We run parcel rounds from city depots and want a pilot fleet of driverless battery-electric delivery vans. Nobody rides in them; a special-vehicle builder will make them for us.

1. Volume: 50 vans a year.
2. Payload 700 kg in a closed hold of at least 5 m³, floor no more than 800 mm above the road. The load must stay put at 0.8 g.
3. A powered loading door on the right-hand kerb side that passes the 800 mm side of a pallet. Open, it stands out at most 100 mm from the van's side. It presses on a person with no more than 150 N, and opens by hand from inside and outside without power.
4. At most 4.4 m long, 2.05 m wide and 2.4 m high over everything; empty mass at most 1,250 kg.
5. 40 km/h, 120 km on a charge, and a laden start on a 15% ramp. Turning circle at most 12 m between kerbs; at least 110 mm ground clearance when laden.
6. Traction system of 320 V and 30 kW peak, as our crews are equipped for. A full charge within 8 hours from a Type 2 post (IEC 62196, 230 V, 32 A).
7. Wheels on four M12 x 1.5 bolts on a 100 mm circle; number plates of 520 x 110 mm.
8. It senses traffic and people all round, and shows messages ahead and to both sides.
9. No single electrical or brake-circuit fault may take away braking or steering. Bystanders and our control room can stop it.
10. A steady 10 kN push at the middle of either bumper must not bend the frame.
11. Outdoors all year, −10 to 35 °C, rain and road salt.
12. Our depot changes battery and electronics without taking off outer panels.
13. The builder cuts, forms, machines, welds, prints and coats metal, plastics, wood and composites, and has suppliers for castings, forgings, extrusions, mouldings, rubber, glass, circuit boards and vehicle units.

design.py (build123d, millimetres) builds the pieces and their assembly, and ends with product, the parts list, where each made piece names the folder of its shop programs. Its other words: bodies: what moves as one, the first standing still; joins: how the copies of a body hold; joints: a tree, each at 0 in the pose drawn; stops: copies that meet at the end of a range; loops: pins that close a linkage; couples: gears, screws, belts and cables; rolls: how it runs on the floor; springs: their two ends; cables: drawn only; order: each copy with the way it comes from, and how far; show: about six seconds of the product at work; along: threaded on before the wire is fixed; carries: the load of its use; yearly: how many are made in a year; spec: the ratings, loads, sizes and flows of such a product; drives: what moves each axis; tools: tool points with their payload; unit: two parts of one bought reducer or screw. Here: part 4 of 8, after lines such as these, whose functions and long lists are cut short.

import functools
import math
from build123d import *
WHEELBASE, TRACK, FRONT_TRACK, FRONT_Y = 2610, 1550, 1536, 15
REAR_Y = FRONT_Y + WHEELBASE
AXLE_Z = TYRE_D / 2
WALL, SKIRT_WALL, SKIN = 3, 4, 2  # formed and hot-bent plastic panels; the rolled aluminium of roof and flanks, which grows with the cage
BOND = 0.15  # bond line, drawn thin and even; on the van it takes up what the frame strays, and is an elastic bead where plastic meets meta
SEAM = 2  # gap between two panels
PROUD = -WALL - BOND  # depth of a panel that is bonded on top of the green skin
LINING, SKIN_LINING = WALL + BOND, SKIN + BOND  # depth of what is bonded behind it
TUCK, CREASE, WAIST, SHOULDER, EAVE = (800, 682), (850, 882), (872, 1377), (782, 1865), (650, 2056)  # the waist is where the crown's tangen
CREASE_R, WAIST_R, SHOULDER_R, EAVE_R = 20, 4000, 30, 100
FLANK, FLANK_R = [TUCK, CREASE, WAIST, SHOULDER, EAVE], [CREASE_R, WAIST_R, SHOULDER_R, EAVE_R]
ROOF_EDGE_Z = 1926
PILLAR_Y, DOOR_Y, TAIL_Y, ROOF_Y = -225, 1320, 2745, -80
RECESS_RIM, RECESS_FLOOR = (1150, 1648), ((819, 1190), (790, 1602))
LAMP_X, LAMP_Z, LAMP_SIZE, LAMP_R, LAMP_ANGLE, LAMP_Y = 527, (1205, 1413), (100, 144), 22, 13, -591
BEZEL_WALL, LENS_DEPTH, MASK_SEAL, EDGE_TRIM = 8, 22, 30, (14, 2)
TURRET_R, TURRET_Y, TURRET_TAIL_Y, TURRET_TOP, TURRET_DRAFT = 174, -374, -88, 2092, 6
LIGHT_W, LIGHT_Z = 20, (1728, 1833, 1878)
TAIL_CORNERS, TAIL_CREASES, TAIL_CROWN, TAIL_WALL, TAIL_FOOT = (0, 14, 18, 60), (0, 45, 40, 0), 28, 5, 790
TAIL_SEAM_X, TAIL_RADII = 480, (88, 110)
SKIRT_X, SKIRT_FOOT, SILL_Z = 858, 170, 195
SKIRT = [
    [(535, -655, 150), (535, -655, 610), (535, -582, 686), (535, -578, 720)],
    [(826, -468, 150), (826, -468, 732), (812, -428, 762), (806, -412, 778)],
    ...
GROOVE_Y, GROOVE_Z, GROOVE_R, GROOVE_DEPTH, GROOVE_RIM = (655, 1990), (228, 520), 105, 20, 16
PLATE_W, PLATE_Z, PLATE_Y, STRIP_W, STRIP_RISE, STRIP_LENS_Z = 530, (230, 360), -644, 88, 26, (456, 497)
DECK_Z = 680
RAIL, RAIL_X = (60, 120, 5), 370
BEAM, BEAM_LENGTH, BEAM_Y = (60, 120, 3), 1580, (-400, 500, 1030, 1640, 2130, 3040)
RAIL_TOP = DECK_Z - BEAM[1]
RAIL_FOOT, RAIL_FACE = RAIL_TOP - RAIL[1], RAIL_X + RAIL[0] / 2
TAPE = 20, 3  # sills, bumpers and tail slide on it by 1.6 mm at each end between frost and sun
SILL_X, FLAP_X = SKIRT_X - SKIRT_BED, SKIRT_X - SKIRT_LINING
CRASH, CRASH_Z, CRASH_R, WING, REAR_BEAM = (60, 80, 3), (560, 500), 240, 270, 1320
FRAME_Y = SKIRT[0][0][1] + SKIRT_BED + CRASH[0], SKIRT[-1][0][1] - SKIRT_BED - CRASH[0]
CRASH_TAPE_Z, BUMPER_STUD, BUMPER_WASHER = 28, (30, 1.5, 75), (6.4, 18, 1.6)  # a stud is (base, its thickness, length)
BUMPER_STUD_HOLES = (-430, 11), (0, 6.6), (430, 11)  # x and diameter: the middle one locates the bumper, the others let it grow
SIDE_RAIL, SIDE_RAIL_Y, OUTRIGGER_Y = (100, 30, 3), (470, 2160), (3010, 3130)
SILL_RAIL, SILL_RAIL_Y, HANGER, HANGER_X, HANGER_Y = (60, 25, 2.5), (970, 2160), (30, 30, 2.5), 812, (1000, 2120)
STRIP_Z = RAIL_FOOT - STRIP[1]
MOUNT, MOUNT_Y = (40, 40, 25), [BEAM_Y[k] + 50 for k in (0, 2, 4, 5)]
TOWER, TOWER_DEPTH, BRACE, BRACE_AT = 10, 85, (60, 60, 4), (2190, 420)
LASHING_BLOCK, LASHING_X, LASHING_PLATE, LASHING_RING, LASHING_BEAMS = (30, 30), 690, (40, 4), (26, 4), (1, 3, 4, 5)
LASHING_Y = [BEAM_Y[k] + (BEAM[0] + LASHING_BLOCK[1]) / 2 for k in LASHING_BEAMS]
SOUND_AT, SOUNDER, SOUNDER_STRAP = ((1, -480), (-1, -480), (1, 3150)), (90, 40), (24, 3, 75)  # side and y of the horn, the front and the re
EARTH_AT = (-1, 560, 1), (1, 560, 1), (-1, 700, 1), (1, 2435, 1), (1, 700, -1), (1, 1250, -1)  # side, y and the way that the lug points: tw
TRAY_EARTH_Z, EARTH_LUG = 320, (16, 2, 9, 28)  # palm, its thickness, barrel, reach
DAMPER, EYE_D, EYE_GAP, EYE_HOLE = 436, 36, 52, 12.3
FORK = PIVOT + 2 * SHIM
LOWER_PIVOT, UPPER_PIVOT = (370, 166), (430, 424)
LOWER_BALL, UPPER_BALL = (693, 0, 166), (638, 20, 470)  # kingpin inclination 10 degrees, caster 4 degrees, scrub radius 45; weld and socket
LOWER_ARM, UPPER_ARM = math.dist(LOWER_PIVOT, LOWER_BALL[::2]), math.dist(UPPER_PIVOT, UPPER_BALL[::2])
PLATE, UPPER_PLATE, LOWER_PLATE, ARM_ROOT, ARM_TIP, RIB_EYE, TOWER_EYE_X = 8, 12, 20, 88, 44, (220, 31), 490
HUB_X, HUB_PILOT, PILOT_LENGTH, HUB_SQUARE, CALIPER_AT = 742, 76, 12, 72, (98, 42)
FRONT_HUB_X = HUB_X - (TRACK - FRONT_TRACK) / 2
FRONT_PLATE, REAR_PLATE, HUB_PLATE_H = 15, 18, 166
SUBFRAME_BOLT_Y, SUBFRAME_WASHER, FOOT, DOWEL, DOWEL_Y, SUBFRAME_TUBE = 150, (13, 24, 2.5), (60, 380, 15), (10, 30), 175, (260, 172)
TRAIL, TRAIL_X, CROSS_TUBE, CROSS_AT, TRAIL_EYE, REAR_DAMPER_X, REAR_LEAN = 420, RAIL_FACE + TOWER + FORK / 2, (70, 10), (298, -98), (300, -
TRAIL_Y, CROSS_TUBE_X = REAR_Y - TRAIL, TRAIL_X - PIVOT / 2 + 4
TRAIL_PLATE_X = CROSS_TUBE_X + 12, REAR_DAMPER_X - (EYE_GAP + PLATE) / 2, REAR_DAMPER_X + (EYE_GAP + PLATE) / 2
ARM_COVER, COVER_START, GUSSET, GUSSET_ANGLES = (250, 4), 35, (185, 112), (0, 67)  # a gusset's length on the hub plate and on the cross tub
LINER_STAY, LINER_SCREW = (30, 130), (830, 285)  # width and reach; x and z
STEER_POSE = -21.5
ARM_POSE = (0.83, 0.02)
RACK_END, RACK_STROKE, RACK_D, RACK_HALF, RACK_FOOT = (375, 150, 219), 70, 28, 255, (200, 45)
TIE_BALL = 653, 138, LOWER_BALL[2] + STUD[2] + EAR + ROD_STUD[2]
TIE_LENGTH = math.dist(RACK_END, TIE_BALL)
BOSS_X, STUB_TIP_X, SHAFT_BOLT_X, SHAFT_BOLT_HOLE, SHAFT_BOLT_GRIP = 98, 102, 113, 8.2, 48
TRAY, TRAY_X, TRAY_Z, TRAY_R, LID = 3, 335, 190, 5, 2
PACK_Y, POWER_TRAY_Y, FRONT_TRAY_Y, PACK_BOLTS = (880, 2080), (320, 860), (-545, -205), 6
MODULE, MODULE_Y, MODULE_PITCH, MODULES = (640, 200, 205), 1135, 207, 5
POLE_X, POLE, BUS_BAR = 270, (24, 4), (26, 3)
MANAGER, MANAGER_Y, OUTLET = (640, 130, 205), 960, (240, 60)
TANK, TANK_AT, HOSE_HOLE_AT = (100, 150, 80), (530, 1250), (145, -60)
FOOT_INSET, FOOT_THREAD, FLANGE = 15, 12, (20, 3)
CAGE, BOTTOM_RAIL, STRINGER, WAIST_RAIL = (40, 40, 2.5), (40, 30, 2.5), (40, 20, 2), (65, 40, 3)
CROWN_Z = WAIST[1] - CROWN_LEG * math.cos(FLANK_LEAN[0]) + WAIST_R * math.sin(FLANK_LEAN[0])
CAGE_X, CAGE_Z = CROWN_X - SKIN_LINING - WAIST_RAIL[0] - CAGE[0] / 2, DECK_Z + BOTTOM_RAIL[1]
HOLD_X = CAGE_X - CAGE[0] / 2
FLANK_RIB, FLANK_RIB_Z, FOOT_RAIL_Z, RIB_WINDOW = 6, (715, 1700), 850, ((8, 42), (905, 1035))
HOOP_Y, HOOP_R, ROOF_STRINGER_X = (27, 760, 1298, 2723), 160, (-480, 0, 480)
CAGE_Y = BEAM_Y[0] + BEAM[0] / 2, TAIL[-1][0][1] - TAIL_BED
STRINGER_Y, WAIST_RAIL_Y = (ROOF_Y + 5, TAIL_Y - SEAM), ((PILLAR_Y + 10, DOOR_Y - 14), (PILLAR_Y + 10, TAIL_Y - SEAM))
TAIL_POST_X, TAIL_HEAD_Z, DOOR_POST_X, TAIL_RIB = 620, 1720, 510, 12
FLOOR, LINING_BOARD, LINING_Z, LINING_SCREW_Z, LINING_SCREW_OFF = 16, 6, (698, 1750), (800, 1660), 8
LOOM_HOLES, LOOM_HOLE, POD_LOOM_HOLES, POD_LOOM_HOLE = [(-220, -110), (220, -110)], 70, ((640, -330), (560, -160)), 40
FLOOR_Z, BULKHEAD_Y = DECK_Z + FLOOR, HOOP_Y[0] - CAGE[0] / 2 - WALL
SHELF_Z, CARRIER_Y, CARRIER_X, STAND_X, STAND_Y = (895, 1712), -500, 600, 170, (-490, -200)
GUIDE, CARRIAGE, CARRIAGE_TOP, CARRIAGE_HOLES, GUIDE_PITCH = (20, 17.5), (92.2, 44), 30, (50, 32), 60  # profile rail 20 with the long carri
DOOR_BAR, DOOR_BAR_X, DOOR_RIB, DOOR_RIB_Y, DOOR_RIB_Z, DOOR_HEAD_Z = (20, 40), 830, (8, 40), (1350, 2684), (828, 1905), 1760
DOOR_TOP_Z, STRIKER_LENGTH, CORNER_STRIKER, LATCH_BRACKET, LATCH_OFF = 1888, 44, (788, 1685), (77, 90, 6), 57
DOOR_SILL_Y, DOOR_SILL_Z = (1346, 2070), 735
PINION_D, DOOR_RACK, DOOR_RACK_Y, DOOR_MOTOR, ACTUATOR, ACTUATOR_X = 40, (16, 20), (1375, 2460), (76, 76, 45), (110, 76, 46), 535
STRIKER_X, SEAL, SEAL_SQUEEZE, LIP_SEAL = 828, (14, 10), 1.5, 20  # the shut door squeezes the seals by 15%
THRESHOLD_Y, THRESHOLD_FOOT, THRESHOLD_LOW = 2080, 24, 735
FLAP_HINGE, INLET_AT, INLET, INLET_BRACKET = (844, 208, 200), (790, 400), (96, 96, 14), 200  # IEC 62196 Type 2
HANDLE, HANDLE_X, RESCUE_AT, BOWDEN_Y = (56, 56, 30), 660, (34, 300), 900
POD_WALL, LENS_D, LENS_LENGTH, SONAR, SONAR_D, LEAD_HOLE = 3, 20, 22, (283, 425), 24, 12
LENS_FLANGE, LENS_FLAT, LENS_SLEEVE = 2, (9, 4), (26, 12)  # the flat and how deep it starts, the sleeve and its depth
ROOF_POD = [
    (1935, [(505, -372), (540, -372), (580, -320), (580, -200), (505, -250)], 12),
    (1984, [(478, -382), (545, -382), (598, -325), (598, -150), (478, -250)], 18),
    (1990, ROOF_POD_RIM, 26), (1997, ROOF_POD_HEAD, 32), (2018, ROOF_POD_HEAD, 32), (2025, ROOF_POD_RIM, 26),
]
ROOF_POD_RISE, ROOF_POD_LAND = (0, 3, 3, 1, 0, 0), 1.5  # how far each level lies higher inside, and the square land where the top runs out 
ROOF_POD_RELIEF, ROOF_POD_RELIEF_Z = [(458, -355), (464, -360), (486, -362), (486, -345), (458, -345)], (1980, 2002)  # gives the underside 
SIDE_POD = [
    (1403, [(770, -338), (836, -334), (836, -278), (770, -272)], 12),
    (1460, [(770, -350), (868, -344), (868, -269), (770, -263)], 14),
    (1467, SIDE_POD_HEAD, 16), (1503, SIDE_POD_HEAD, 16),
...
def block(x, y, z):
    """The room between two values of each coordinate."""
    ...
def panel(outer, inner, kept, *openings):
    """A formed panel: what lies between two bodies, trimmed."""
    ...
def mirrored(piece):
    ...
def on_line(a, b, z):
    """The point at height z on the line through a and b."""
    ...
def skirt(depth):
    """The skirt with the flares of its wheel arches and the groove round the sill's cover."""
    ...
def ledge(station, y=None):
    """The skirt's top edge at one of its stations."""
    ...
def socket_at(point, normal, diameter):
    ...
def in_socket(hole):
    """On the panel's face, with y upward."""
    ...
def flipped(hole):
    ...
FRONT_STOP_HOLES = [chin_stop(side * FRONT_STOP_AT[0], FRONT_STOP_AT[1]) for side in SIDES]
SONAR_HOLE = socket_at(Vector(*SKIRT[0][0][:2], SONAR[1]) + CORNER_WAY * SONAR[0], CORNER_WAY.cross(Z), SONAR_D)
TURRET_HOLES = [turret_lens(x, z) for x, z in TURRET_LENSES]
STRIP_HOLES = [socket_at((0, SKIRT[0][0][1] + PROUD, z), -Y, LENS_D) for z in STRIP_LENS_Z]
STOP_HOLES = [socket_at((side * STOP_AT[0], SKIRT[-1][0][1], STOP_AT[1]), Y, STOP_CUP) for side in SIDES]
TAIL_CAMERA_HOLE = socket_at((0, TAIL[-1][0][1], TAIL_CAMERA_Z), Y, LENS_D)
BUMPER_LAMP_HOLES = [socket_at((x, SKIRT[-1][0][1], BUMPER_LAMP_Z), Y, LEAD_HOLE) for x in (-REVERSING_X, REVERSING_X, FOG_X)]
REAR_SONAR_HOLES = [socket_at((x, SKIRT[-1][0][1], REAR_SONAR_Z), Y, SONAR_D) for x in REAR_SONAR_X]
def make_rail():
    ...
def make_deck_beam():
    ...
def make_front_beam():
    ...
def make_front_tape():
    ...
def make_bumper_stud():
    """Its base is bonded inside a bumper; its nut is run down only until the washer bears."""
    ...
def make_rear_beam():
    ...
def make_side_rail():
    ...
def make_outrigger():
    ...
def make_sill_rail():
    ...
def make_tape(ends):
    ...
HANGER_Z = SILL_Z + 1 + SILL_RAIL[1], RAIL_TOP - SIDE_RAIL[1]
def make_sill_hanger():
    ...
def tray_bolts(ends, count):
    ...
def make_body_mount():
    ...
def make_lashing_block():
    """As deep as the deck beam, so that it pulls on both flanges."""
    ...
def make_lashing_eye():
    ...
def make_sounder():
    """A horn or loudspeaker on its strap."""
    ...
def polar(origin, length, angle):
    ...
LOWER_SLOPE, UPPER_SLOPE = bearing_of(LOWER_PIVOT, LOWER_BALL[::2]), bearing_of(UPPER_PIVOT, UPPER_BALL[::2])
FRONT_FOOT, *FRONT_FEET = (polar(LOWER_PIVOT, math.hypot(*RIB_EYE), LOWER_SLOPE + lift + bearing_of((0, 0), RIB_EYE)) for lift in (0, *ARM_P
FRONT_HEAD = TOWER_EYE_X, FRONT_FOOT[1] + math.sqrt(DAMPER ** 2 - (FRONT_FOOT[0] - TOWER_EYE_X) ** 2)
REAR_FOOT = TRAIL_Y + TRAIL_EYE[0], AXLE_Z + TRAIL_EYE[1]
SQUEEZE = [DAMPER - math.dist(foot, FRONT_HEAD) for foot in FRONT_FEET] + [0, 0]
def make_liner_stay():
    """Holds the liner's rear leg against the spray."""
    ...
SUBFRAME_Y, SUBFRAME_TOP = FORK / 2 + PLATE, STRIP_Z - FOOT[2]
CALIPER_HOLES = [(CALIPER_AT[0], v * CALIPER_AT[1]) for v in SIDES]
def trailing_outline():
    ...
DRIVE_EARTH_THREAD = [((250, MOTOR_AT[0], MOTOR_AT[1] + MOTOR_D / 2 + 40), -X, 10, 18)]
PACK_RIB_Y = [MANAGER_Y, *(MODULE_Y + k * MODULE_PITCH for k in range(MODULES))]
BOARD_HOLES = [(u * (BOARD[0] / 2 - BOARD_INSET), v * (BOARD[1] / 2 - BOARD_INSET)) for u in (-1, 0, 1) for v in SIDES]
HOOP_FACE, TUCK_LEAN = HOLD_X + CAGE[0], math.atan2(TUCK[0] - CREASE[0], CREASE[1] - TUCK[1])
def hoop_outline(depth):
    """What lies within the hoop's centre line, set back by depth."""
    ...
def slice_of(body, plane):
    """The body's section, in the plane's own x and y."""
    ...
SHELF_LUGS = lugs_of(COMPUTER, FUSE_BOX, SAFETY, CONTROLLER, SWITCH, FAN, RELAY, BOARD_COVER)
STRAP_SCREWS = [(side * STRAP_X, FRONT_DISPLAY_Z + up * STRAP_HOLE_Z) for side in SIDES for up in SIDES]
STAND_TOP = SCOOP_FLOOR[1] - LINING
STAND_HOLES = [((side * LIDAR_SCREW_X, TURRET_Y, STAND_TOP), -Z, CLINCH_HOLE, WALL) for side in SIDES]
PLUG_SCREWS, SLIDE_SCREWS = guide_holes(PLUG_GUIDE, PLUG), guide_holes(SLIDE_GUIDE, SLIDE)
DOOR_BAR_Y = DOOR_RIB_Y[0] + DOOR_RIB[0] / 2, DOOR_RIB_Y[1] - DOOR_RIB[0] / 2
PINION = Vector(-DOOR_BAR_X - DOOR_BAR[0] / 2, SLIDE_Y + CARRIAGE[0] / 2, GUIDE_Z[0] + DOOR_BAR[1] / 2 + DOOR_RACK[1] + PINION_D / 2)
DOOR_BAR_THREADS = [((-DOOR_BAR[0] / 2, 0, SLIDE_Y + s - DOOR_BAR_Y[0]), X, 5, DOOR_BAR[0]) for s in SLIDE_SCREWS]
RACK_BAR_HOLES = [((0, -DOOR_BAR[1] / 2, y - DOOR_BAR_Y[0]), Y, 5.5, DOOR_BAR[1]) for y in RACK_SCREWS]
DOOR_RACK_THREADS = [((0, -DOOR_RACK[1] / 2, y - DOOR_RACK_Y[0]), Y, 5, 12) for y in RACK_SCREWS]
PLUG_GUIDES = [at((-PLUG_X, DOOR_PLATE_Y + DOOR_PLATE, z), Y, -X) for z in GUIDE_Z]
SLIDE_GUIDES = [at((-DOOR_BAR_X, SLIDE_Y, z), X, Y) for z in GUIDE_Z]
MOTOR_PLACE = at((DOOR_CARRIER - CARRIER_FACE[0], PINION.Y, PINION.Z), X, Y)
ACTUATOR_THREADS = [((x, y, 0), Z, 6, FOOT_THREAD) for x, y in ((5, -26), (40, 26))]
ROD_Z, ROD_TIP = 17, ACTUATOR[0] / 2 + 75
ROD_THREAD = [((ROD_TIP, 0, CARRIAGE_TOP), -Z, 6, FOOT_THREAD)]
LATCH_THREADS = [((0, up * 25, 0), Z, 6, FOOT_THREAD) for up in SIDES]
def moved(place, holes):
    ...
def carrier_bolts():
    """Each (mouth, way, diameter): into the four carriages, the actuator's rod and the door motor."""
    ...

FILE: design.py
def make_plug_actuator():
    half = ACTUATOR[0] / 2
    case = joined(bar(ACTUATOR[:2], ACTUATOR[2]), peg((-half, 0, ACTUATOR[2] + 14), X, 36, 90))
    return drilled(case, [*ACTUATOR_THREADS, ((half, 0, ROD_Z), -X, 16.1, ACTUATOR[0] - 6)])


def make_actuator_rod():
    start = 10 - ACTUATOR[0] / 2
    return drilled(joined(peg((start, 0, ROD_Z), X, 16, ROD_TIP - start), disc(22, 6, CARRIAGE_TOP, (ROD_TIP, 0))), ROD_THREAD)


def make_door_motor():
    case = joined(cased(DOOR_MOTOR), peg((0, 0, DOOR_MOTOR[2] - 20), X, 40, 140))
    return joined(case, less=[disc(12.1, 0, 30), disc(20.1, 20, 30.1)])


PINION_Z = PINION.X - MOTOR_PLACE.position.X
PINION_THREAD = [((13, 0, PINION_Z + 15), -X, 5, 7.5)]


def make_door_shaft():
    return joined(disc(12, PINION_Z - DOOR_RACK[0] / 2, 30), disc(20, 20.05, 30.05), less=[block((5, 7), (-7, 7), (PINION_Z - DOOR_RACK[0], PINION_Z + 22))])


def make_door_pinion():
    """Module 2, 20 teeth, drawn at its pitch circle; its set screw bears on the shaft's flat."""
    low = PINION_Z - DOOR_RACK[0] / 2
    return drilled(joined(disc(PINION_D - 0.2, low, low + DOOR_RACK[0]), disc(26, low, PINION_Z + 22), less=[disc(12.03, low, 0)]), PINION_THREAD)

def make_door_rack():
    return bar(DOOR_RACK, length_of(DOOR_RACK_Y), DOOR_RACK_THREADS)


def make_door_bar_upper():
    """Both bars are drilled after welding. The lower rail is screwed tight first; the upper one is shimmed, and tightened hole by hole as the carriages pass."""
    return bar(DOOR_BAR, length_of(DOOR_BAR_Y), DOOR_BAR_THREADS)


def make_door_bar_lower():
    return bar(DOOR_BAR, length_of(DOOR_BAR_Y), DOOR_BAR_THREADS + RACK_BAR_HOLES)


def make_door_head():
    return tube(STRINGER, length_of(DOOR_BAR_Y), vent(STRINGER))


def make_door_sill():
    """Backs the skin's lowest edge on the seal, ahead of the wheel arch."""
    return tube(STRINGER, length_of(DOOR_SILL_Y))


DOOR_STUB = (FOOT_RAIL_Z - DOOR_SILL_Z) / math.cos(TUCK_LEAN) - STRINGER[0]


def make_door_stub():
    return tube(STRINGER, DOOR_STUB, vent(STRINGER))


def door_rib_line():
    return [on_line(TUCK, CREASE, DOOR_RIB_Z[0]), *FLANK[1:4], on_line(SHOULDER, EAVE, DOOR_RIB_Z[1])]


def make_door_rib():
    """Follows the skin; each carries a striker near its top, the rear one also at its middle."""
    edge = rounded_line(door_rib_line(), FLANK_R[:3], SKIN_LINING)
    inner = set_back([edge[0] @ 0, *((edge[3] @ t) for t in (0, 0.25, 0.5, 0.75, 1)), edge[-1] @ 1], DOOR_RIB[1])
    outline = Face(Wire([*edge, *Wire.make_polygon([edge[-1] @ 1, *inner[::-1], edge[0] @ 0], close=False).edges()]))
    return plate(outline, DOOR_RIB[0], [(STRIKER_X, CROWN_Z, 10), (*CORNER_STRIKER, 10)])


def make_striker():
    """Set in its wide hole until the door lies flush."""
    return joined(disc(14, 0, STRIKER_LENGTH), hexagon(17, 0, 6), disc(8, -DOOR_RIB[0] - 12, 0))


def latch(reach):
    """Its claw is in the slot that takes the striker."""
    return drilled(joined(bar((16, 84), reach + 12), less=[block((-8, 8), (-7.2, 7.2), (reach - 7.2, reach + 12))]), LATCH_THREADS)


def make_door_latch():
    return latch(STRIKER_X - HOOP_FACE)


def make_corner_latch():
    """Two of them draw the door's upper corners on to the head seal."""
    return latch(CORNER_STRIKER[0] - HOLD_X - LATCH_BRACKET[2])


def make_latch_bracket():
    length, height, thickness = LATCH_BRACKET
    outline = cornered(about_x([(0, height / 2), (length, height / 2)]), [0, 10, 10, 0])
    return plate(outline, thickness, [(LATCH_OFF, 0, LEAD_HOLE), *((LATCH_OFF, mouth[1], 6.6) for mouth, *_ in LATCH_THREADS)])


def make_handle():
    """A turn handle or knob on its case."""
    top = HANDLE[2]
    return joined(cased(HANDLE), disc(30, top, top + 6), Pos(0, 0, top + 6) * rounded_box((12, 48, 16), 5, 2))


SILL_FACE = -HOOP_FACE
DOOR_FOOT = [(DOOR_Y + LIP_SEAL / 2, ledge(5)[2] + 4), *((y, z + 4) for _, y, z in (ledge(5), ledge(6), ledge(6, TAIL_Y - SEAM)))]
SEAL_Z, HEAD_SEAL_Z = (DOOR_FOOT[0][1] + 4, ROOF_EDGE_Z + SEAM / 2), ROOF_EDGE_Z - SEAL[0]
THRESHOLD_TOP = DOOR_FOOT[-1][1] + 4 + SEAL[0]


def threshold_line():
    knee = DECK_Z + THRESHOLD_FOOT
    return [(SILL_FACE, DECK_Z), (SILL_FACE, knee), (SILL_FACE - on_line(TUCK, CREASE, THRESHOLD_TOP)[0] + on_line(TUCK, CREASE, knee)[0], THRESHOLD_TOP)]


def make_threshold():
    """Backs the sill seal where the door steps over the wheel arch."""
    rise = set_back(DOOR_FOOT, 8 + SEAL[0])[1:3]
    above = [(THRESHOLD_Y - 1, THRESHOLD_LOW), on_line(*rise, THRESHOLD_LOW), on_line(*rise, THRESHOLD_TOP + 10), (THRESHOLD_Y - 1, THRESHOLD_TOP + 10)]
    way = Vector(CREASE[1] - TUCK[1], 0, CREASE[0] - TUCK[0]).normalized()
    room = Solid.extrude(Face(Wire.make_polygon([Vector(on_line(*threshold_line()[1:], z)[0], y, z) - way * 10 for y, z in above])), way * 20)
    return joined(bent(threshold_line(), [TRAY_R + WALL], WALL, Plane.XZ, SEAM - TAIL_Y, -THRESHOLD_Y), less=[room])


def seal_strip(low, ys, squeeze=SEAL_SQUEEZE):
    """Behind the kerb-side skin from a height up to the roof, as thick as it is with the door open."""
    on_slope = low > SHOULDER[1]
    line = [on_line(SHOULDER, EAVE, low)] if on_slope else [on_line(TUCK, CREASE, low), *FLANK[1:4]]
    seal = bent([*line, on_line(SHOULDER, EAVE, SEAL_Z[1])], FLANK_R[:3], SEAL[1] - SEAL_SQUEEZE + squeeze, Plane.XZ, -ys[1], -ys[0], SKIN - squeeze)
    hoops = [Plane.XZ.offset(-y).location * plate(hoop_outline(-CAGE[0] / 2), CAGE[1]) for y in HOOP_Y[2:]]
    return mirrored(joined(seal, less=hoops))


def make_front_seal():
    """Bonded behind the front panel; the shut door squeezes its lip."""
    lip = DOOR_Y + SEAM + 1
    return joined(seal_strip(SEAL_Z[0], (DOOR_Y - LIP_SEAL / 2, lip), 0), seal_strip(SEAL_Z[0], (lip, DOOR_FOOT[0][0])))


def make_rear_seal():
    return seal_strip(THRESHOLD_TOP + 1, (TAIL_Y - SEAM - SEAL[0], TAIL_Y - SEAM))


def make_head_seal():
    return seal_strip(HEAD_SEAL_Z, (DOOR_FOOT[0][0], TAIL_Y - SEAM - SEAL[0]))


def make_sill_seal():
    (low_x, low_z), (high_x, high_z) = set_back([TUCK, CREASE], SKIN - SEAL_SQUEEZE)
    with BuildPart() as seal:
        with BuildSketch(Plane.YZ.offset(SILL_FACE)):
            add(strip(DOOR_FOOT, [40, 40], SEAL[0], 4))
        extrude(amount=100, dir=-X)
        with BuildSketch(Plane.XZ):
            add(cornered([(-low_x, low_z), (-high_x, high_z), (SILL_FACE, high_z), (SILL_FACE, low_z)]))
        extrude(amount=TAIL_Y, dir=Y, mode=Mode.INTERSECT)
        add(bent([*threshold_line()[:2], on_line(*threshold_line()[1:], CREASE[1])], [TRAY_R + WALL], 60 + WALL, Plane.XZ, -TAIL_Y, -THRESHOLD_Y, -60), mode=Mode.SUBTRACT)
    return seal.part


# ================================================================ charging inlet
INLET_X = SILL_X - SIDE_RAIL[0]
INLET_PLACE = at((-INLET_X, *INLET_AT), -X, Y)
HINGE_PLACE = at((-FLAP_HINGE[0], INLET_AT[0], FLAP_HINGE[1]), Z, X)
INLET_THREADS = [((u * (INLET[0] / 2 - FOOT_INSET), v * (INLET[1] / 2 - FOOT_INSET), 0), Z, 6, FOOT_THREAD) for u in SIDES for v in SIDES]
HINGE_THREADS = [((36, y, 0), -Z, 6, 8) for y in (-60, 60)]
RESCUE_PLACES = [at((-INLET_X, INLET_AT[0] + end * RESCUE_AT[0], RESCUE_AT[1]), -X, Y) for end in SIDES]  # the door's release, the main switch
RESCUE_THREADS = [hole for place in RESCUE_PLACES for hole in moved(place, foot_holes(HANDLE))]


def inlet_line():
    return [(14 - FLAP_HINGE[0], FLAP_HINGE[1]), (WALL - INLET_X, FLAP_HINGE[1]), (WALL - INLET_X, RAIL_TOP - 8)]


def make_inlet_bracket():
    blank = bent(inlet_line(), [TRAY_R + WALL], WALL, Plane.XZ, -INLET_AT[0] - INLET_BRACKET / 2, -INLET_AT[0] + INLET_BRACKET / 2)
    holes = moved(INLET_PLACE, INLET_THREADS) + moved(HINGE_PLACE, HINGE_THREADS) + RESCUE_THREADS
    return drilled(deburred(blank, WALL), [*((mouth, -way, 6.6, WALL) for mouth, way, *_ in holes), (INLET_PLACE.position, X, 52, WALL), *((place.position, X, LEAD_HOLE, WALL) for place in RESCUE_PLACES)])


def make_inlet():
    pins = [disc(7, INLET[2] + 10, 60, polar((0, 0), radius, angle)) for radius, angle in ((0, 0), (16, 0), (16, 180), (16, 240), (16, 300), (14, 60), (14, 120))]
    return drilled(joined(case(INLET), disc(62, INLET[2], 56), disc(50, -45, 0), less=pins), INLET_THREADS)


def make_hinge_leaf():
    half = FLAP_HINGE[2] / 2
    knuckles = [peg((0, side * half, 0), Y * -side, 12, half / 2 - 0.1) for side in SIDES]
    roots = [block((0, 10), (side * half, side * (half / 2 + 0.1)), (-3, 0)) for side in SIDES]
    return drilled(joined(block((8, 50), (-half, half), (-3, 0)), block((24, 50), (-half, half), (-8, 0)), *knuckles, *roots, peg((0, -half, 0), Y, 5, 2 * half)), HINGE_THREADS)


def make_hinge_flap():
    """Its heel stops it level."""
    half, back = FLAP_HINGE[2] / 2, FLAP_HINGE[0] - FLAP_X
    solids = [peg((0, -half / 2, 0), Y, 12, half), block((back, back + 3), (-half, half), (-12, 10)), block((back, -3), (-half / 2, half / 2), (-12, 3))]
    return joined(*solids, less=[peg((0, -half, 0), Y, 5.05, 2 * half)])


def make_flap_tab():
    with BuildPart() as tab:
        add(block((SKIRT_X - GROOVE_DEPTH - 2, TAB_X), TAB_Y, TAB_Z))
        fillet(tab.edges().filter_by(Axis.X), 6)
        chamfer(tab.faces().sort_by(Axis.X)[-1].edges(), 2)
        add(skirt(-BOND), mode=Mode.SUBTRACT)
    return mirrored(tab.part)


# ================================================================ pods, lamps and fittings
def stacked(levels, depth):
    with BuildPart() as body:
        for k, (z, outline, radius) in enumerate(levels):
            inset = set_back([outline[-1], *outline, outline[0]], depth)[1:-1]
            with BuildSketch(Plane.XY.offset(z + depth * ((k == 0) - (k == len(levels) - 1)))):
                add(cornered(inset, radius - depth))
        loft(ruled=True)
    return body.part


def lens_bore(point, normal):
    return socket_at(point, normal, LENS_D)


def lens_flat(low, play=0):
    return block((-LENS_D / 2, LENS_D / 2), (LENS_FLAT[0] + play, LENS_D), (low, -LENS_FLAT[1] - play))


def pod(levels, seat, lenses=(), pads=(), rooms=(), inside=None):
    """A shell that is open toward the panel on which it is bonded; a keyed sleeve fixes each camera's aim and roll."""
    outer, places, (sleeve, depth) = stacked(levels, 0), [in_socket(lens_bore(*lens)) for lens in lenses], LENS_SLEEVE
    bore = joined(disc(LENS_D, -depth, depth), less=[lens_flat(-depth, 0.1)])
    shell = joined(outer, *pads, less=[stacked(inside or levels, POD_WALL)])
    return joined(shell, *(outer & place * disc(sleeve, -depth, -1) for place in places), less=[seat, *rooms, *(place * bore for place in places)])


@functools.cache
def roof_pod():
    """A sunk panel runs along its front. The head's underside keeps the full wall, and its top ends on a land, which the adhesive fairs into the roof."""
    (x, y, zs), seat, edge = ROOF_POD_PANEL, nose(PROUD - BOND), Plane.XY.offset(ROOF_POD[-1][0] - ROOF_POD_LAND)
    inside = [(z + rise, outline, radius) for (z, outline, radius), rise in zip(ROOF_POD, ROOF_POD_RISE)]
    sunk = joined(block((0, x), (-700, y), zs), less=[stacked(ROOF_POD, 1)])
    land = Solid.extrude(edge * slice_of(seat, edge), Z * POD_WALL)
    relief = Pos(0, 0, sum(ROOF_POD_RELIEF_Z) / 2) * plate(cornered(ROOF_POD_RELIEF), length_of(ROOF_POD_RELIEF_Z))
    return pod(ROOF_POD, seat, POD_LENSES[:1], rooms=[sunk, land, relief], inside=inside)


def make_roof_pod_left():
    return roof_pod()


def make_roof_pod_right():
    return mirrored(roof_pod())


@functools.cache
def side_pod():
    cap = Pos(0, 0, SIDE_POD[-1][0]) * plate(oblong(*SIDE_POD_CAP, 8), 2 * POD_WALL)
    return pod(SIDE_POD, nose(PROUD - BOND), [POD_LENSES[1], SIDE_POD_FRONT], [cap])


def make_side_pod_left():
    return side_pod()


def make_side_pod_right():
    return mirrored(side_pod())


def corner_fairing(depth):
    (nose_y, nose_z), *rest = CORNER_POD
    with BuildPart() as body:
        for x, sweep in ((CORNER_POD_ROOT + depth, CORNER_POD_SWEEP), (CORNER_POD_X - depth, 0)):
            outline = [(nose_y - sweep, nose_z), *rest]
            with BuildSketch(Plane.YZ.offset(x)):
                add(cornered(set_back([outline[-1], *outline, outline[0]], depth)[1:-1], [radius - depth for radius in CORNER_POD_RADII]))
        loft(ruled=True)
        fillet(body.edges().group_by(Axis.X)[-1], POD_WALL + 1 - depth)
    return body.part


@functools.cache
def corner_pod():
    """A shell with a round nose, which sweeps forward toward the chin."""
    return joined(corner_fairing(0), less=[corner_fairing(POD_WALL), nose(-BOND), peg(*socket_at((CORNER_POD_X, *CORNER_LIDAR_AT), X, LEAD_HOLE))])


def make_corner_pod_left():
    return corner_pod()


def make_corner_pod_right():
    return mirrored(corner_pod())


def make_rear_pod():
    return pod(REAR_POD, block((0, SKIRT_X), (-200, 200), (0, 1000)), POD_LENSES[2:])


def flanged_sensor(diameter, *face):
    """Its flange is bonded on the panel, and stands 1.5 proud."""
    body, rim = diameter / 2 - 0.1, diameter / 2 + LENS_FLANGE
    return turned([(0, -LENS_LENGTH), (body, -LENS_LENGTH), (body, 0), (rim, 0), (rim, 1.5), *face])


def make_camera():
    return joined(flanged_sensor(LENS_D, (7, 1.5), (6, 0), (0, 1)), less=[lens_flat(-LENS_LENGTH)])


def make_parking_sensor():
    return flanged_sensor(SONAR_D, (8, 1.5), (8, 0.5), (0, 0.5))


def rounded_box(size, radius, edge):
    with BuildPart() as box:
        Box(*size, align=ON_BASE)
        fillet(box.edges().filter_by(Axis.Z), radius)
        chamfer(box.edges().group_by(Axis.Z)[-1], edge)
    return box.part


def make_corner_lidar():
    """With cooling fins at its rear end."""
    end, top = CORNER_LIDAR[0] / 2, CORNER_LIDAR[2]
    return joined(rounded_box(CORNER_LIDAR, 10, 6), *(block((end - 12, end + 3), (y - 1.5, y + 1.5), (0, top)) for y in (-9, 0, 9)))


def make_roof_lidar():
    return joined(cased((*LIDAR[:2], 20)), disc(60, 20, LIDAR[2] - 72), disc(104, LIDAR[2] - 72, LIDAR[2]))


def make_bumper_lamp():
    return rounded_box(BUMPER_LAMP, 12, 3)


def make_reflector():
    return rounded_box(REFLECTOR, 8, 1.5)


def make_plate_lamp():
    return rounded_box(PLATE_LAMP, 6, 4)


def make_rear_plate_carrier():
    """Takes a European number plate, 520 x 110."""
    half = length_of(PLATE_Z) / 2
    return plate(oblong((-PLATE_W / 2, PLATE_W / 2), (-half, half), 10), WALL)


def make_radar():
    return rounded_box(RADAR, 8, 2)


def make_headlamp():
    """Its rubber boot stands through the carrier."""
    face = Pos(0, 0, CARRIER_Y - LAMP_Y) * Rot(Y=LAMP_ANGLE) * Pos(0, 0, -LENS_DEPTH)
    return joined(cased(LAMP_BODY), disc(22, -12, 0), disc(56, LAMP_BODY[2], LAMP_BODY[2] + 10), face * rounded_box((*LAMP_SIZE, LENS_DEPTH), LAMP_R, 2))


def centre_strip(low, high):
    return panel(nose(PROUD), nose(-BOND), block((-LIGHT_W / 2, LIGHT_W / 2), (-700, -500), (low, high)))


def make_centre_light():
    return centre_strip(*LIGHT_Z[:2])


def make_light_cap():
    return centre_strip(LIGHT_Z[1] + 0.5, LIGHT_Z[2])


def plate_line():
    return about_y([(-PLATE_W / 2, PLATE_Y + 64), (-PLATE_W / 2, PLATE_Y)])


def make_plate_carrier():
    """Takes a European number plate, 520 x 110."""
    return joined(bent(plate_line(), [2 * WALL] * 2, WALL, Plane.XY, *PLATE_Z), less=[valance(0)])


def make_front_display():
    return cased(FRONT_DISPLAY)


def make_side_display():
    return rounded_box(SIDE_DISPLAY, 6, 2)


def make_tail_lamp():
    return rounded_box(TAIL_LAMP, LAMP_R, 4)


def make_stop_button():
    return turned([(0, -44), (10, -44), (10, -14), (11, -14), (11, 0), (14.75, 0), (14.75, 11), (9, 11), (9, 20), (20, 22), (20, 33), (14, 39), (0, 39)])


def make_stop_cup():
    """Keeps the button flush with bumper or chin."""
    bore, back, floor = STOP_CUP / 2, -SKIRT_WALL, -STOP_DEPTH
    return turned([(STOP_HOLE / 2, floor), (bore, floor), (bore, back), (bore + 12, back), (bore + 12, back - 3), (bore + 3, back - 3), (bore + 3, floor - SKIRT_WALL), (STOP_HOLE / 2, floor - SKIRT_WALL)])


def make_stop_nut():
    return tube((29, 3.5), 6)


# ================================================================ electronics
def make_computer():
    return flanged(COMPUTER[0], 12)


def make_fuse_box():
    return flanged(FUSE_BOX[0])


def make_controller():
    return flanged(CONTROLLER[0], 6)


def make_switch():
    return flanged(SWITCH[0])


def make_modem():
    return cased(MODEM[0])


def make_fan():
    """Blows filtered air up into the bay, through its guard."""
    top = FAN[0][2]
    slots = [block((x - 3, x + 3), (-half, half), (0, top)) for x in range(-48, 49, 8) for half in [math.sqrt(FAN_BORE ** 2 / 4 - (abs(x) + 4) ** 2)]]
    return joined(flanged(FAN[0]), less=[disc(FAN_BORE, 0, top - 3), *slots])


def make_body_board():
    with BuildPart() as board:
        Box(*BOARD, align=ON_BASE)
        with Locations(BOARD_HOLES):
            Hole(1.6)
    return board.part


def make_board_cover():
    """Keeps spray off the board and its sockets; the leads leave by a grommet in its end."""
    size = BOARD_COVER[0]
    room = case((size[0] - 2 * WALL, size[1] - 2 * WALL, size[2] - WALL))
    return joined(flanged(size), less=[room, peg((size[0] / 2, 0, BOARD_LEAD_Z), -X, POD_LOOM_HOLE, WALL)])


def make_relay():
    return flanged(RELAY[0])


def make_standoff():
    return tube((STANDOFF[0], 0.6), STANDOFF[1])


def make_pan_screw(d, head, height, length):
    return turned([(0, -length), (d / 2, -length), (d / 2, 0), (head / 2, 0), (head / 2, height / 2), (head / 3.5, height), (0, height)])


# ================================================================ where the pieces go
def along_x(x, y, z):
    return at((x, y, z), X, Y)


def along_y(x, y, z):
    return at((x, y, z), Y, -X)


def across(y):
    return at((0, y, 0), -Y, X)


def lengthwise(x):
    return along_x(x, 0, 0)


def spot(place, *point):
    return (place * Pos(*point)).position


def way_of(place, way=Z):
    return spot(place, *way) - place.position


def copies(piece, places):
    return [place * piece for place in places]


def on_side(point, side):
    """A point of the front axle, with the wheels straight."""
    return Vector(side * point[0], FRONT_Y + point[1], point[2])


def turn_to(point, origin, axis, target, distance):
    """Degrees that a point turns about an axis, the short way, until it is so far from the target."""
    arm = point - origin - axis * (point - origin).dot(axis)
    reach = target - point + arm
    ahead, aside = arm.dot(reach), axis.cross(arm).dot(reach)
    spread = math.acos((arm.dot(arm) + reach.dot(reach) - distance ** 2) / (2 * math.hypot(ahead, aside)))
    return min((math.degrees(math.atan2(aside, ahead) + way * spread) for way in SIDES), key=abs)


def kingpin(low, high):
    return at(low, high - low, Y.cross(high - low))


def steered(k, angle):
    """Takes a knuckle from straight ahead to its place on the arms."""
    return KINGPINS[k] * Rot(Z=angle) * kingpin(*(on_side(ball, SIDES[k]) for ball in (LOWER_BALL, UPPER_BALL))).inverse()


def corner_angle(a, b, opposite):
    """Degrees between two sides of a triangle."""
    return math.degrees(math.acos((a * a + b * b - opposite * opposite) / (2 * a * b)))


AXLE = Pos(0, FRONT_Y, 0)
HALVES = [AXLE * Rot(Z=180), AXLE]
LOWER = [half * Pos(LOWER_PIVOT[0], 0, LOWER_PIVOT[1]) * Rot(Y=-LOWER_SLOPE - lift) for half, lift in zip(HALVES, ARM_POSE)]
LOWER_SOCKETS = [arm * Pos(LOWER_ARM, 0, 0) for arm in LOWER]
UPPER_POSE = [turn_to(on_side(UPPER_BALL, side), on_side((UPPER_PIVOT[0], 0, UPPER_PIVOT[1]), side), Y * -side, low.position, math.dist(LOWER_BALL, UPPER_BALL)) for side, low in zip(SIDES, LOWER_SOCKETS)]
UPPER = [half * Pos(UPPER_PIVOT[0], 0, UPPER_PIVOT[1]) * Rot(Y=-UPPER_SLOPE - lift) for half, lift in zip(HALVES, UPPER_POSE)]
UPPER_SOCKETS = [arm * at((UPPER_ARM, side * UPPER_BALL[1], 0), -Z) for side, arm in zip(SIDES, UPPER)]
KINGPINS = [kingpin(low.position, high.position) for low, high in zip(LOWER_SOCKETS, UPPER_SOCKETS)]
TIE_REACH = spot(steered(0, STEER_POSE), *on_side(TIE_BALL, -1)) - on_side(RACK_END, -1)
RACK_SHIFT = TIE_REACH.X + math.sqrt(TIE_LENGTH ** 2 - TIE_REACH.Y ** 2 - TIE_REACH.Z ** 2)
LEFT_STEER = turn_to(spot(steered(1, 0), *on_side(TIE_BALL, 1)), KINGPINS[1].position, way_of(KINGPINS[1]), on_side(RACK_END, 1) + X * RACK_SHIFT, TIE_LENGTH)
KNUCKLES = [steered(k, angle) for k, angle in enumerate((STEER_POSE, LEFT_STEER))]
LOWER_STUDS, UPPER_STUDS, TIE_STUDS = ([knuckle * at(on_side(ball, side), way, Y) for side, knuckle in zip(SIDES, KNUCKLES)] for ball, way in ((LOWER_BALL, Z), (UPPER_BALL, -Z), (TIE_BALL, -Z)))
TRAILING = [along_x(side * TRAIL_X, TRAIL_Y, AXLE_Z) for side in SIDES]
PIVOTS = [arm * Rot(X=90) for arm in LOWER + UPPER] + TRAILING
PIVOT_ENDS = [pivot * Rot(X=turn) for pivot in PIVOTS for turn in (0, 180)]
PIVOT_CHEEKS = [PLATE] * 8 + [TOWER] * 4
GUSSET_WAYS = [Vector(0, *polar((0, 0), 1, angle)) for angle in GUSSET_ANGLES]
GUSSETS = [at((side * (HUB_X - REAR_PLATE), TRAIL_Y + CROSS_AT[0], AXLE_Z + CROSS_AT[1]), way.cross(X * -side), way) for side in SIDES for way in GUSSET_WAYS]
SUBFRAME_SEATS = [AXLE * at((side * RAIL_X, end * SUBFRAME_BOLT_Y, SUBFRAME_TOP), -Z) for end in SIDES for side in SIDES]
RACK = AXLE * Pos(0, *RACK_END[1:])
AXIALS = [RACK * at((side * RACK_END[0] + RACK_SHIFT, 0, 0), X * side) for side in SIDES]
TIES = [at(inner.position, stud.position - inner.position, Z.cross(stud.position - inner.position)) for inner, stud in zip(AXIALS, TIE_STUDS)]
HUBS = [knuckle * at((side * FRONT_HUB_X, FRONT_Y, AXLE_Z), X * side, -Y) for side, knuckle in zip(SIDES, KNUCKLES)] + [at((side * HUB_X, REAR_Y, AXLE_Z), X * side, Y) for side in SIDES]
HUB_PLATES = [FRONT_PLATE] * 2 + [REAR_PLATE] * 2
CALIPER_SEATS = [hub * at((x, y, -thickness), -Z) for hub, thickness in zip(HUBS, HUB_PLATES) for x, y in CALIPER_HOLES]
WHEELS = [hub * Rot(Z=turn) for hub, turn in zip(HUBS, (90, -90, -90, 90))]
DAMPERS = [half * at((x, 0, z), (FRONT_HEAD[0] - x, 0, FRONT_HEAD[1] - z), (FRONT_HEAD[1] - z, 0, x - FRONT_HEAD[0])) for half, (x, z) in zip(HALVES, FRONT_FEET)]
DAMPERS += [Pos(side * REAR_DAMPER_X, *REAR_FOOT) * Rot(X=-REAR_LEAN) * Rot(Z=-90 * side) for side in SIDES]
RODS = [damper * Pos(0, 0, -squeeze) for damper, squeeze in zip(DAMPERS, SQUEEZE)]
EYES = [(place * at((0, 0, z), Y), EYE_GAP / 2 + cheek) for damper, rod in zip(DAMPERS, RODS) for place, z, cheek in ((damper, 0, PLATE), (rod, DAMPER, TOWER))]
EYE_WASHERS = [[eye * Rot(X=turn) * Pos(0, 0, half) for eye, half in EYES[n::2] for turn in (0, 180)] for n in range(2)]  # at the dampers' feet, and at their heads
COLLARS = [end * Pos(0, 0, FORK / 2 + cheek) for end, cheek in zip(PIVOT_ENDS, PIVOT_CHEEKS)]
DRIVE = Pos(0, REAR_Y, AXLE_Z)
SHAFT_BOLTS = [DRIVE * Pos(side * SHAFT_BOLT_X, 0, 0) for side in SIDES]
TRAY_BOLTS = [at((side * RAIL_X, y, top - TRAY), -Z) for top, ends, count in ((STRIP_Z - LID, PACK_Y, PACK_BOLTS), (STRIP_Z, POWER_TRAY_Y, 2), (STRIP_Z, FRONT_TRAY_Y, 2)) for y in tray_bolts(ends, count) for side in SIDES]
EARTHS = [at((side * RAIL_FACE, y, RAIL_TOP - RAIL[1] / 2), X * side, Z * up) for side, y, up in EARTH_AT]
TRAY_EARTHS = [at((TRAY_X, y, TRAY_EARTH_Z), X, Z) for _, y, up in EARTH_AT if up < 0]
LUG_SEATS = [earth * Pos(0, 0, MOUNT[2]) for earth in EARTHS + TRAY_EARTHS] + [DRIVE * at(DRIVE_EARTH_THREAD[0][0], X, Z)]
TRAY_FLOOR = TRAY_Z + TRAY
POLE_Z = TRAY_FLOOR + MODULE[2] + POLE[1]

BUS_BARS = [Pos(SIDES[k % 2] * POLE_X, MODULE_Y + k * MODULE_PITCH, POLE_Z + BUS_BAR[1] / 2) for k in range(MODULES - 1)]
OUTLET_TOP = TRAY_FLOOR + MANAGER[2] + 75
HEATERS = [at((0, y - MODULE[1] / 2, TRAY_FLOOR + MODULE[2] / 2), -Y, X) for y in PACK_RIB_Y[1:]]
SOUND_BLOCKS = [at((side * RAIL_FACE, y, RAIL_TOP - RAIL[1] / 2), X * side, -Z) for side, y in SOUND_AT]
SOUNDERS = [place * Pos(0, 0, MOUNT[2]) for place in SOUND_BLOCKS]
LASHINGS = [at((side * LASHING_X, y, FLOOR_Z), Z, X * -side) for side in SIDES for y in LASHING_Y]
BUMPER_STUDS = [at((x, y, z), way) for y, z, way in ((SKIRT[0][0][1] + SKIRT_WALL, CRASH_Z[0], Y), (SKIRT[-1][0][1] - SKIRT_WALL, CRASH_Z[1], -Y)) for x, _ in BUMPER_STUD_HOLES]
BUMPER_SEATS = [stud * Pos(0, 0, TAPE[1] + CRASH[0]) for stud in BUMPER_STUDS]
CAGE_SEATS = [Pos(side * CAGE_X, y, DECK_Z + BOTTOM_RAIL[2]) for side in SIDES for y in MOUNT_Y]


def arm_covers(side):
    """Under and on a trailing arm, each from the front end of that edge."""
    corners = [Vector(min(side * TRAIL_PLATE_X[0], side * TRAIL_PLATE_X[2]), TRAIL_Y + y, AXLE_Z + z) for y, z in trailing_outline()]
    edges = [(corners[a], (corners[b] - corners[a]).normalized(), up) for a, b, up in ((0, 1, -1), (4, 3, 1))]
    return [at(start, way.cross(X), way) * Pos(0, 0, -up * ARM_COVER[1] / 2) for start, way, up in edges]


def on_shaft(x, outward):
    return [DRIVE * at((side * x, 0, 0), X * side * outward, Y) for side in SIDES]


def standing(unit, z):
    return [Pos(x, y, z) for x, y in unit[1]]


def facing(y):
    """As across, turned to the kerb side."""
    return at((0, y, 0), Y, -X)


def lying_on(x, z, lean, y):
    """A stringer whose wide face lies behind the skin at (x, z); lean is the skin's, from upright."""
    normal = Vector(math.copysign(math.cos(lean), x), 0, math.sin(lean))
    return at(Vector(x, y, z) - normal * (SKIN_LINING + STRINGER[1] / 2), Y, normal.cross(Y))


def on_tuck(side, z, y):
    x, z = on_line(TUCK, CREASE, z)
    return lying_on(side * x, z, TUCK_LEAN, y)


def door_stub(y):
    """From the door's sill up to its foot."""
    up = Vector(math.sin(TUCK_LEAN), 0, math.cos(TUCK_LEAN))
    return at(on_tuck(-1, DOOR_SILL_Z, y).position + up * STRINGER[0] / 2, up, Y)


def both(hole):
    return [flipped(hole), hole]


CANT, CANT_LEAN = on_line(SHOULDER, EAVE, ROOF_EDGE_Z), math.atan2(SHOULDER[0] - EAVE[0], EAVE[1] - SHOULDER[1])
HEAD_LEAN = math.asin((DOOR_HEAD_Z - CROWN_Z) / WAIST_R)
HEADER = polar(on_line(SHOULDER, EAVE, SEAL_Z[1]), STRINGER[0] / 2, 90 + math.degrees(CANT_LEAN))  # wholly under the roof, clear of the door
STRINGERS = [lying_on(*CANT, CANT_LEAN, STRINGER_Y[0])] + [lying_on(x, EAVE[1], math.pi / 2, STRINGER_Y[0]) for x in ROOF_STRINGER_X]
TAIL_FRAME_Y = CAGE_Y[1] - CAGE[0] / 2
FLOOR_HALVES = [Pos(0, 0, DECK_Z + FLOOR / 2) * Rot(Y=turn) for turn in (180, 0)]
PILLARS = [Location((0, PILLAR_Y, 0), (0, 0, 180)), Location()]
RECESS_MIDDLE, RECESS_WAY = (Vector(RECESS_FLOOR[0]) + Vector(RECESS_FLOOR[1])) / 2, Vector(RECESS_FLOOR[1]) - Vector(RECESS_FLOOR[0])
SIDE_DISPLAYS = [at((side * RECESS_MIDDLE.X, SIDE_DISPLAY_Y, RECESS_MIDDLE.Y), (-side * RECESS_WAY.Y, 0, RECESS_WAY.X), Y) for side in SIDES]
REAR_PODS = [Pos(0, REAR_POD_Y, 0) * Rot(Z=turn) for turn in (180, 0)]
POD_CAMERAS = [in_socket(hole) for lens in POD_LENSES[:2] for hole in both(lens_bore(*lens))] + [pod_place * in_socket(lens_bore(*POD_LENSES[2])) for pod_place in REAR_PODS]
CAMERAS = POD_CAMERAS + [in_socket(hole) for hole in (*TURRET_HOLES, *STRIP_HOLES, *both(lens_bore(*SIDE_POD_FRONT)), TAIL_CAMERA_HOLE)]
SONARS = [in_socket(hole) for hole in both(SONAR_HOLE) + REAR_SONAR_HOLES]
RADARS = [at((RADAR_AT[0], SKIRT[0][0][1] + SKIRT_WALL, RADAR_AT[1]), Y, X), at((0, SKIRT[-1][0][1] - SKIRT_WALL, REAR_RADAR_Z), -Y, X)]
TANKS = [at((side * TANK_AT[0], BULKHEAD_Y, TANK_AT[1]), -Y, X) for side in SIDES]
LINER_STAYS = [Pos(side * LINER_SCREW[0], y, AXLE_Z) for side in SIDES for y in (FRONT_Y, REAR_Y)]
LOWER_RIBS = [(side, n) for side, count in zip(SIDES, (3, 4)) for n in range(count)]  # side and hoop; the glazing takes the first upper rib's place, the door the last ones'
UPPER_RIBS = [(side, n) for side, n in LOWER_RIBS if n]
CORNER_LIDARS = [at((side * CORNER_POD_X, *CORNER_LIDAR_AT), X * side, Y) for side in SIDES]
STOP_CUPS = [in_socket(hole) for hole in STOP_HOLES] + [in_socket(hole) * Pos(0, 0, SKIRT_WALL - WALL - BOND) for hole in FRONT_STOP_HOLES]  # the chin is thinner than the bumper
STOPS = [cup * Pos(0, 0, -STOP_DEPTH) for cup in STOP_CUPS]
LATCH_PLACE = at((-HOLD_X - CAGE[0], HOOP_Y[3], CROWN_Z), -X, Y)
LATCH_BRACKETS = [at((-HOLD_X - LATCH_BRACKET[2] / 2, y + way * CAGE[1] / 2, CORNER_STRIKER[1]), X * way, Y * way) for y, way in zip(HOOP_Y[2:], (1, -1))]
CORNER_LATCHES = [at(spot(bracket, LATCH_OFF, 0, 0) - X * LATCH_BRACKET[2] / 2, -X, Y) for bracket in LATCH_BRACKETS]
STRIKERS = [at((-x, DOOR_RIB_Y[n] + way * DOOR_RIB[0] / 2, z), Y * way) for (x, z), n, way in (((STRIKER_X, CROWN_Z), 1, 1), (CORNER_STRIKER, 0, 1), (CORNER_STRIKER, 1, -1))]
BUMPER_LAMPS = [at(in_socket(hole).position, Y, X) for hole in BUMPER_LAMP_HOLES]
SHELF_TOP = [z + WALL for z in SHELF_Z]
BOARDS = [Pos(*centre, SHELF_Z[0] + STANDOFF[1]) * Rot(Z=turn) for centre, turn in zip(BOARD_COVER[1], (0, 180))]
BOARD_COVERS = [board * Pos(0, 0, WALL - STANDOFF[1]) for board in BOARDS]
BOARD_EXITS = [cover * at((BOARD_COVER[0][0] / 2, 0, BOARD_LEAD_Z), X, Y) for cover in BOARD_COVERS]
DISPLAY_PLACE = at((0, CARRIER_Y + WALL, FRONT_DISPLAY_Z), -Y, X)
LIDAR_PLACE = Pos(0, TURRET_Y, STAND_TOP - WALL)
CLINCH_NUTS = [at((x, y, SHELF_Z[0]), -Z) for x, y in SHELF_LUGS] + [at((x, CARRIER_Y, z), -Y) for x, z in STRAP_SCREWS] + [Pos(mouth) for mouth, *_ in STAND_HOLES]
CARRIAGE_BOLTS = [at(mouth, -way) for mouth, way, d in carrier_bolts() if d == 5]
GUIDE_SCREWS = [place * Pos(x, 0, GUIDE[1] - 8.5) for places, xs in ((PLUG_GUIDES, PLUG_SCREWS), (SLIDE_GUIDES, SLIDE_SCREWS)) for place in places for x in xs]
SET_SCREW_PLACE = MOTOR_PLACE * at(PINION_THREAD[0][0], X)


def screws_into(place, holes, grip):
    return [at(mouth - way * grip, -way) for mouth, way, *_ in moved(place, holes)]


if __name__ == "__main__":
    assembly = Compound(children=[
        *copies(make_rail(), [along_y(side * RAIL_X, FRAME_Y[0], RAIL_TOP - RAIL[1] / 2) for side in SIDES]),  # Rail
        *copies(make_deck_beam(), [along_x(-BEAM_LENGTH / 2, y, DECK_Z - BEAM[1] / 2) for y in BEAM_Y]),  # Deck beam
        Pos(0, 0, CRASH_Z[0]) * make_front_beam(),  # Front beam-1
        along_x(-REAR_BEAM / 2, FRAME_Y[1] + CRASH[0] / 2, CRASH_Z[1]) * make_rear_beam(),  # Rear beam-1
        *copies(make_side_rail(), [along_y(side * (SILL_X - SIDE_RAIL[0] / 2), SIDE_RAIL_Y[0], RAIL_TOP - SIDE_RAIL[1] / 2) for side in SIDES]),  # Side rail
        *copies(make_outrigger(), [along_y(side * (SILL_X - SIDE_RAIL[0] / 2), OUTRIGGER_Y[0], RAIL_TOP - SIDE_RAIL[1] / 2) for side in SIDES]),  # Outrigger
        *copies(make_sill_hanger(), [Pos(side * HANGER_X, y, HANGER_Z[0]) for side in SIDES for y in HANGER_Y]),  # Sill hanger
        *copies(make_sill_rail(), [along_y(side * (SILL_X - SILL_RAIL[0] / 2), SILL_RAIL_Y[0], HANGER_Z[0] - SILL_RAIL[1] / 2) for side in SIDES]),  # Sill rail
        *copies(make_tape(SIDE_RAIL_Y), [along_y(side * (SILL_X + TAPE[1] / 2), SIDE_RAIL_Y[0], RAIL_TOP - TAPE[0] / 2 - 2) for side in SIDES]),  # Upper sill tape
        *copies(make_tape(SILL_RAIL_Y), [along_y(side * (SILL_X + TAPE[1] / 2), SILL_RAIL_Y[0], HANGER_Z[0] - SILL_RAIL[1] / 2) for side in SIDES]),  # Lower sill tape
        *copies(make_tape(OUTRIGGER_Y), [along_y(side * (SILL_X + TAPE[1] / 2), OUTRIGGER_Y[0], RAIL_TOP - SIDE_RAIL[1] / 2) for side in SIDES]),  # Corner tape
        *copies(make_front_tape(), [Pos(0, 0, CRASH_Z[0] + up * CRASH_TAPE_Z) for up in SIDES]),  # Front tape
        *copies(make_tape((0, REAR_BEAM)), [along_x(-REAR_BEAM / 2, FRAME_Y[1] + CRASH[0] + TAPE[1] / 2, CRASH_Z[1] + up * CRASH_TAPE_Z) for up in SIDES]),  # Rear tape
        along_x(-TAIL_SEAM_X, CAGE_Y[1] + TAPE[1] / 2, TAIL_HEAD_Z + CAGE[1] / 2) * make_tape((-TAIL_SEAM_X, TAIL_SEAM_X)),  # Tail tape-1
        *copies(make_tape((TAIL_FOOT, TAIL_HEAD_Z)), [at((side * TAIL_POST_X, CAGE_Y[1] + TAPE[1] / 2, TAIL_FOOT), Z, Y) for side in SIDES]),  # Post tape
        *copies(make_bumper_stud(), BUMPER_STUDS),  # Bumper stud
        *copies(make_washer(*BUMPER_WASHER), BUMPER_SEATS),  # Bumper washer
        *copies(make_lock_nut(6), [seat * Pos(0, 0, BUMPER_WASHER[2]) for seat in BUMPER_SEATS]),  # Bumper nut
        *copies(make_body_mount(), SOUND_BLOCKS),  # Sounder block
        SOUNDERS[0] * make_sounder(),  # Horn-1
        *copies(make_sounder(), SOUNDERS[1:]),  # Sounder
        *copies(make_bolt(10, 20), [place * Pos(0, 0, SOUNDER_STRAP[1]) for place in SOUNDERS]),  # Sounder bolt
        *copies(make_lashing_block(), [place * Pos(0, 0, -FLOOR - BEAM[1]) for place in LASHINGS]),  # Lashing block
        *copies(make_lashing_eye(), LASHINGS),  # Lashing eye
        *copies(make_bolt(10, 40), [place * Pos(0, 0, LASHING_PLATE[1]) for place in LASHINGS]),  # Lashing bolt
        *copies(make_liner_stay(), LINER_STAYS),  # Liner stay
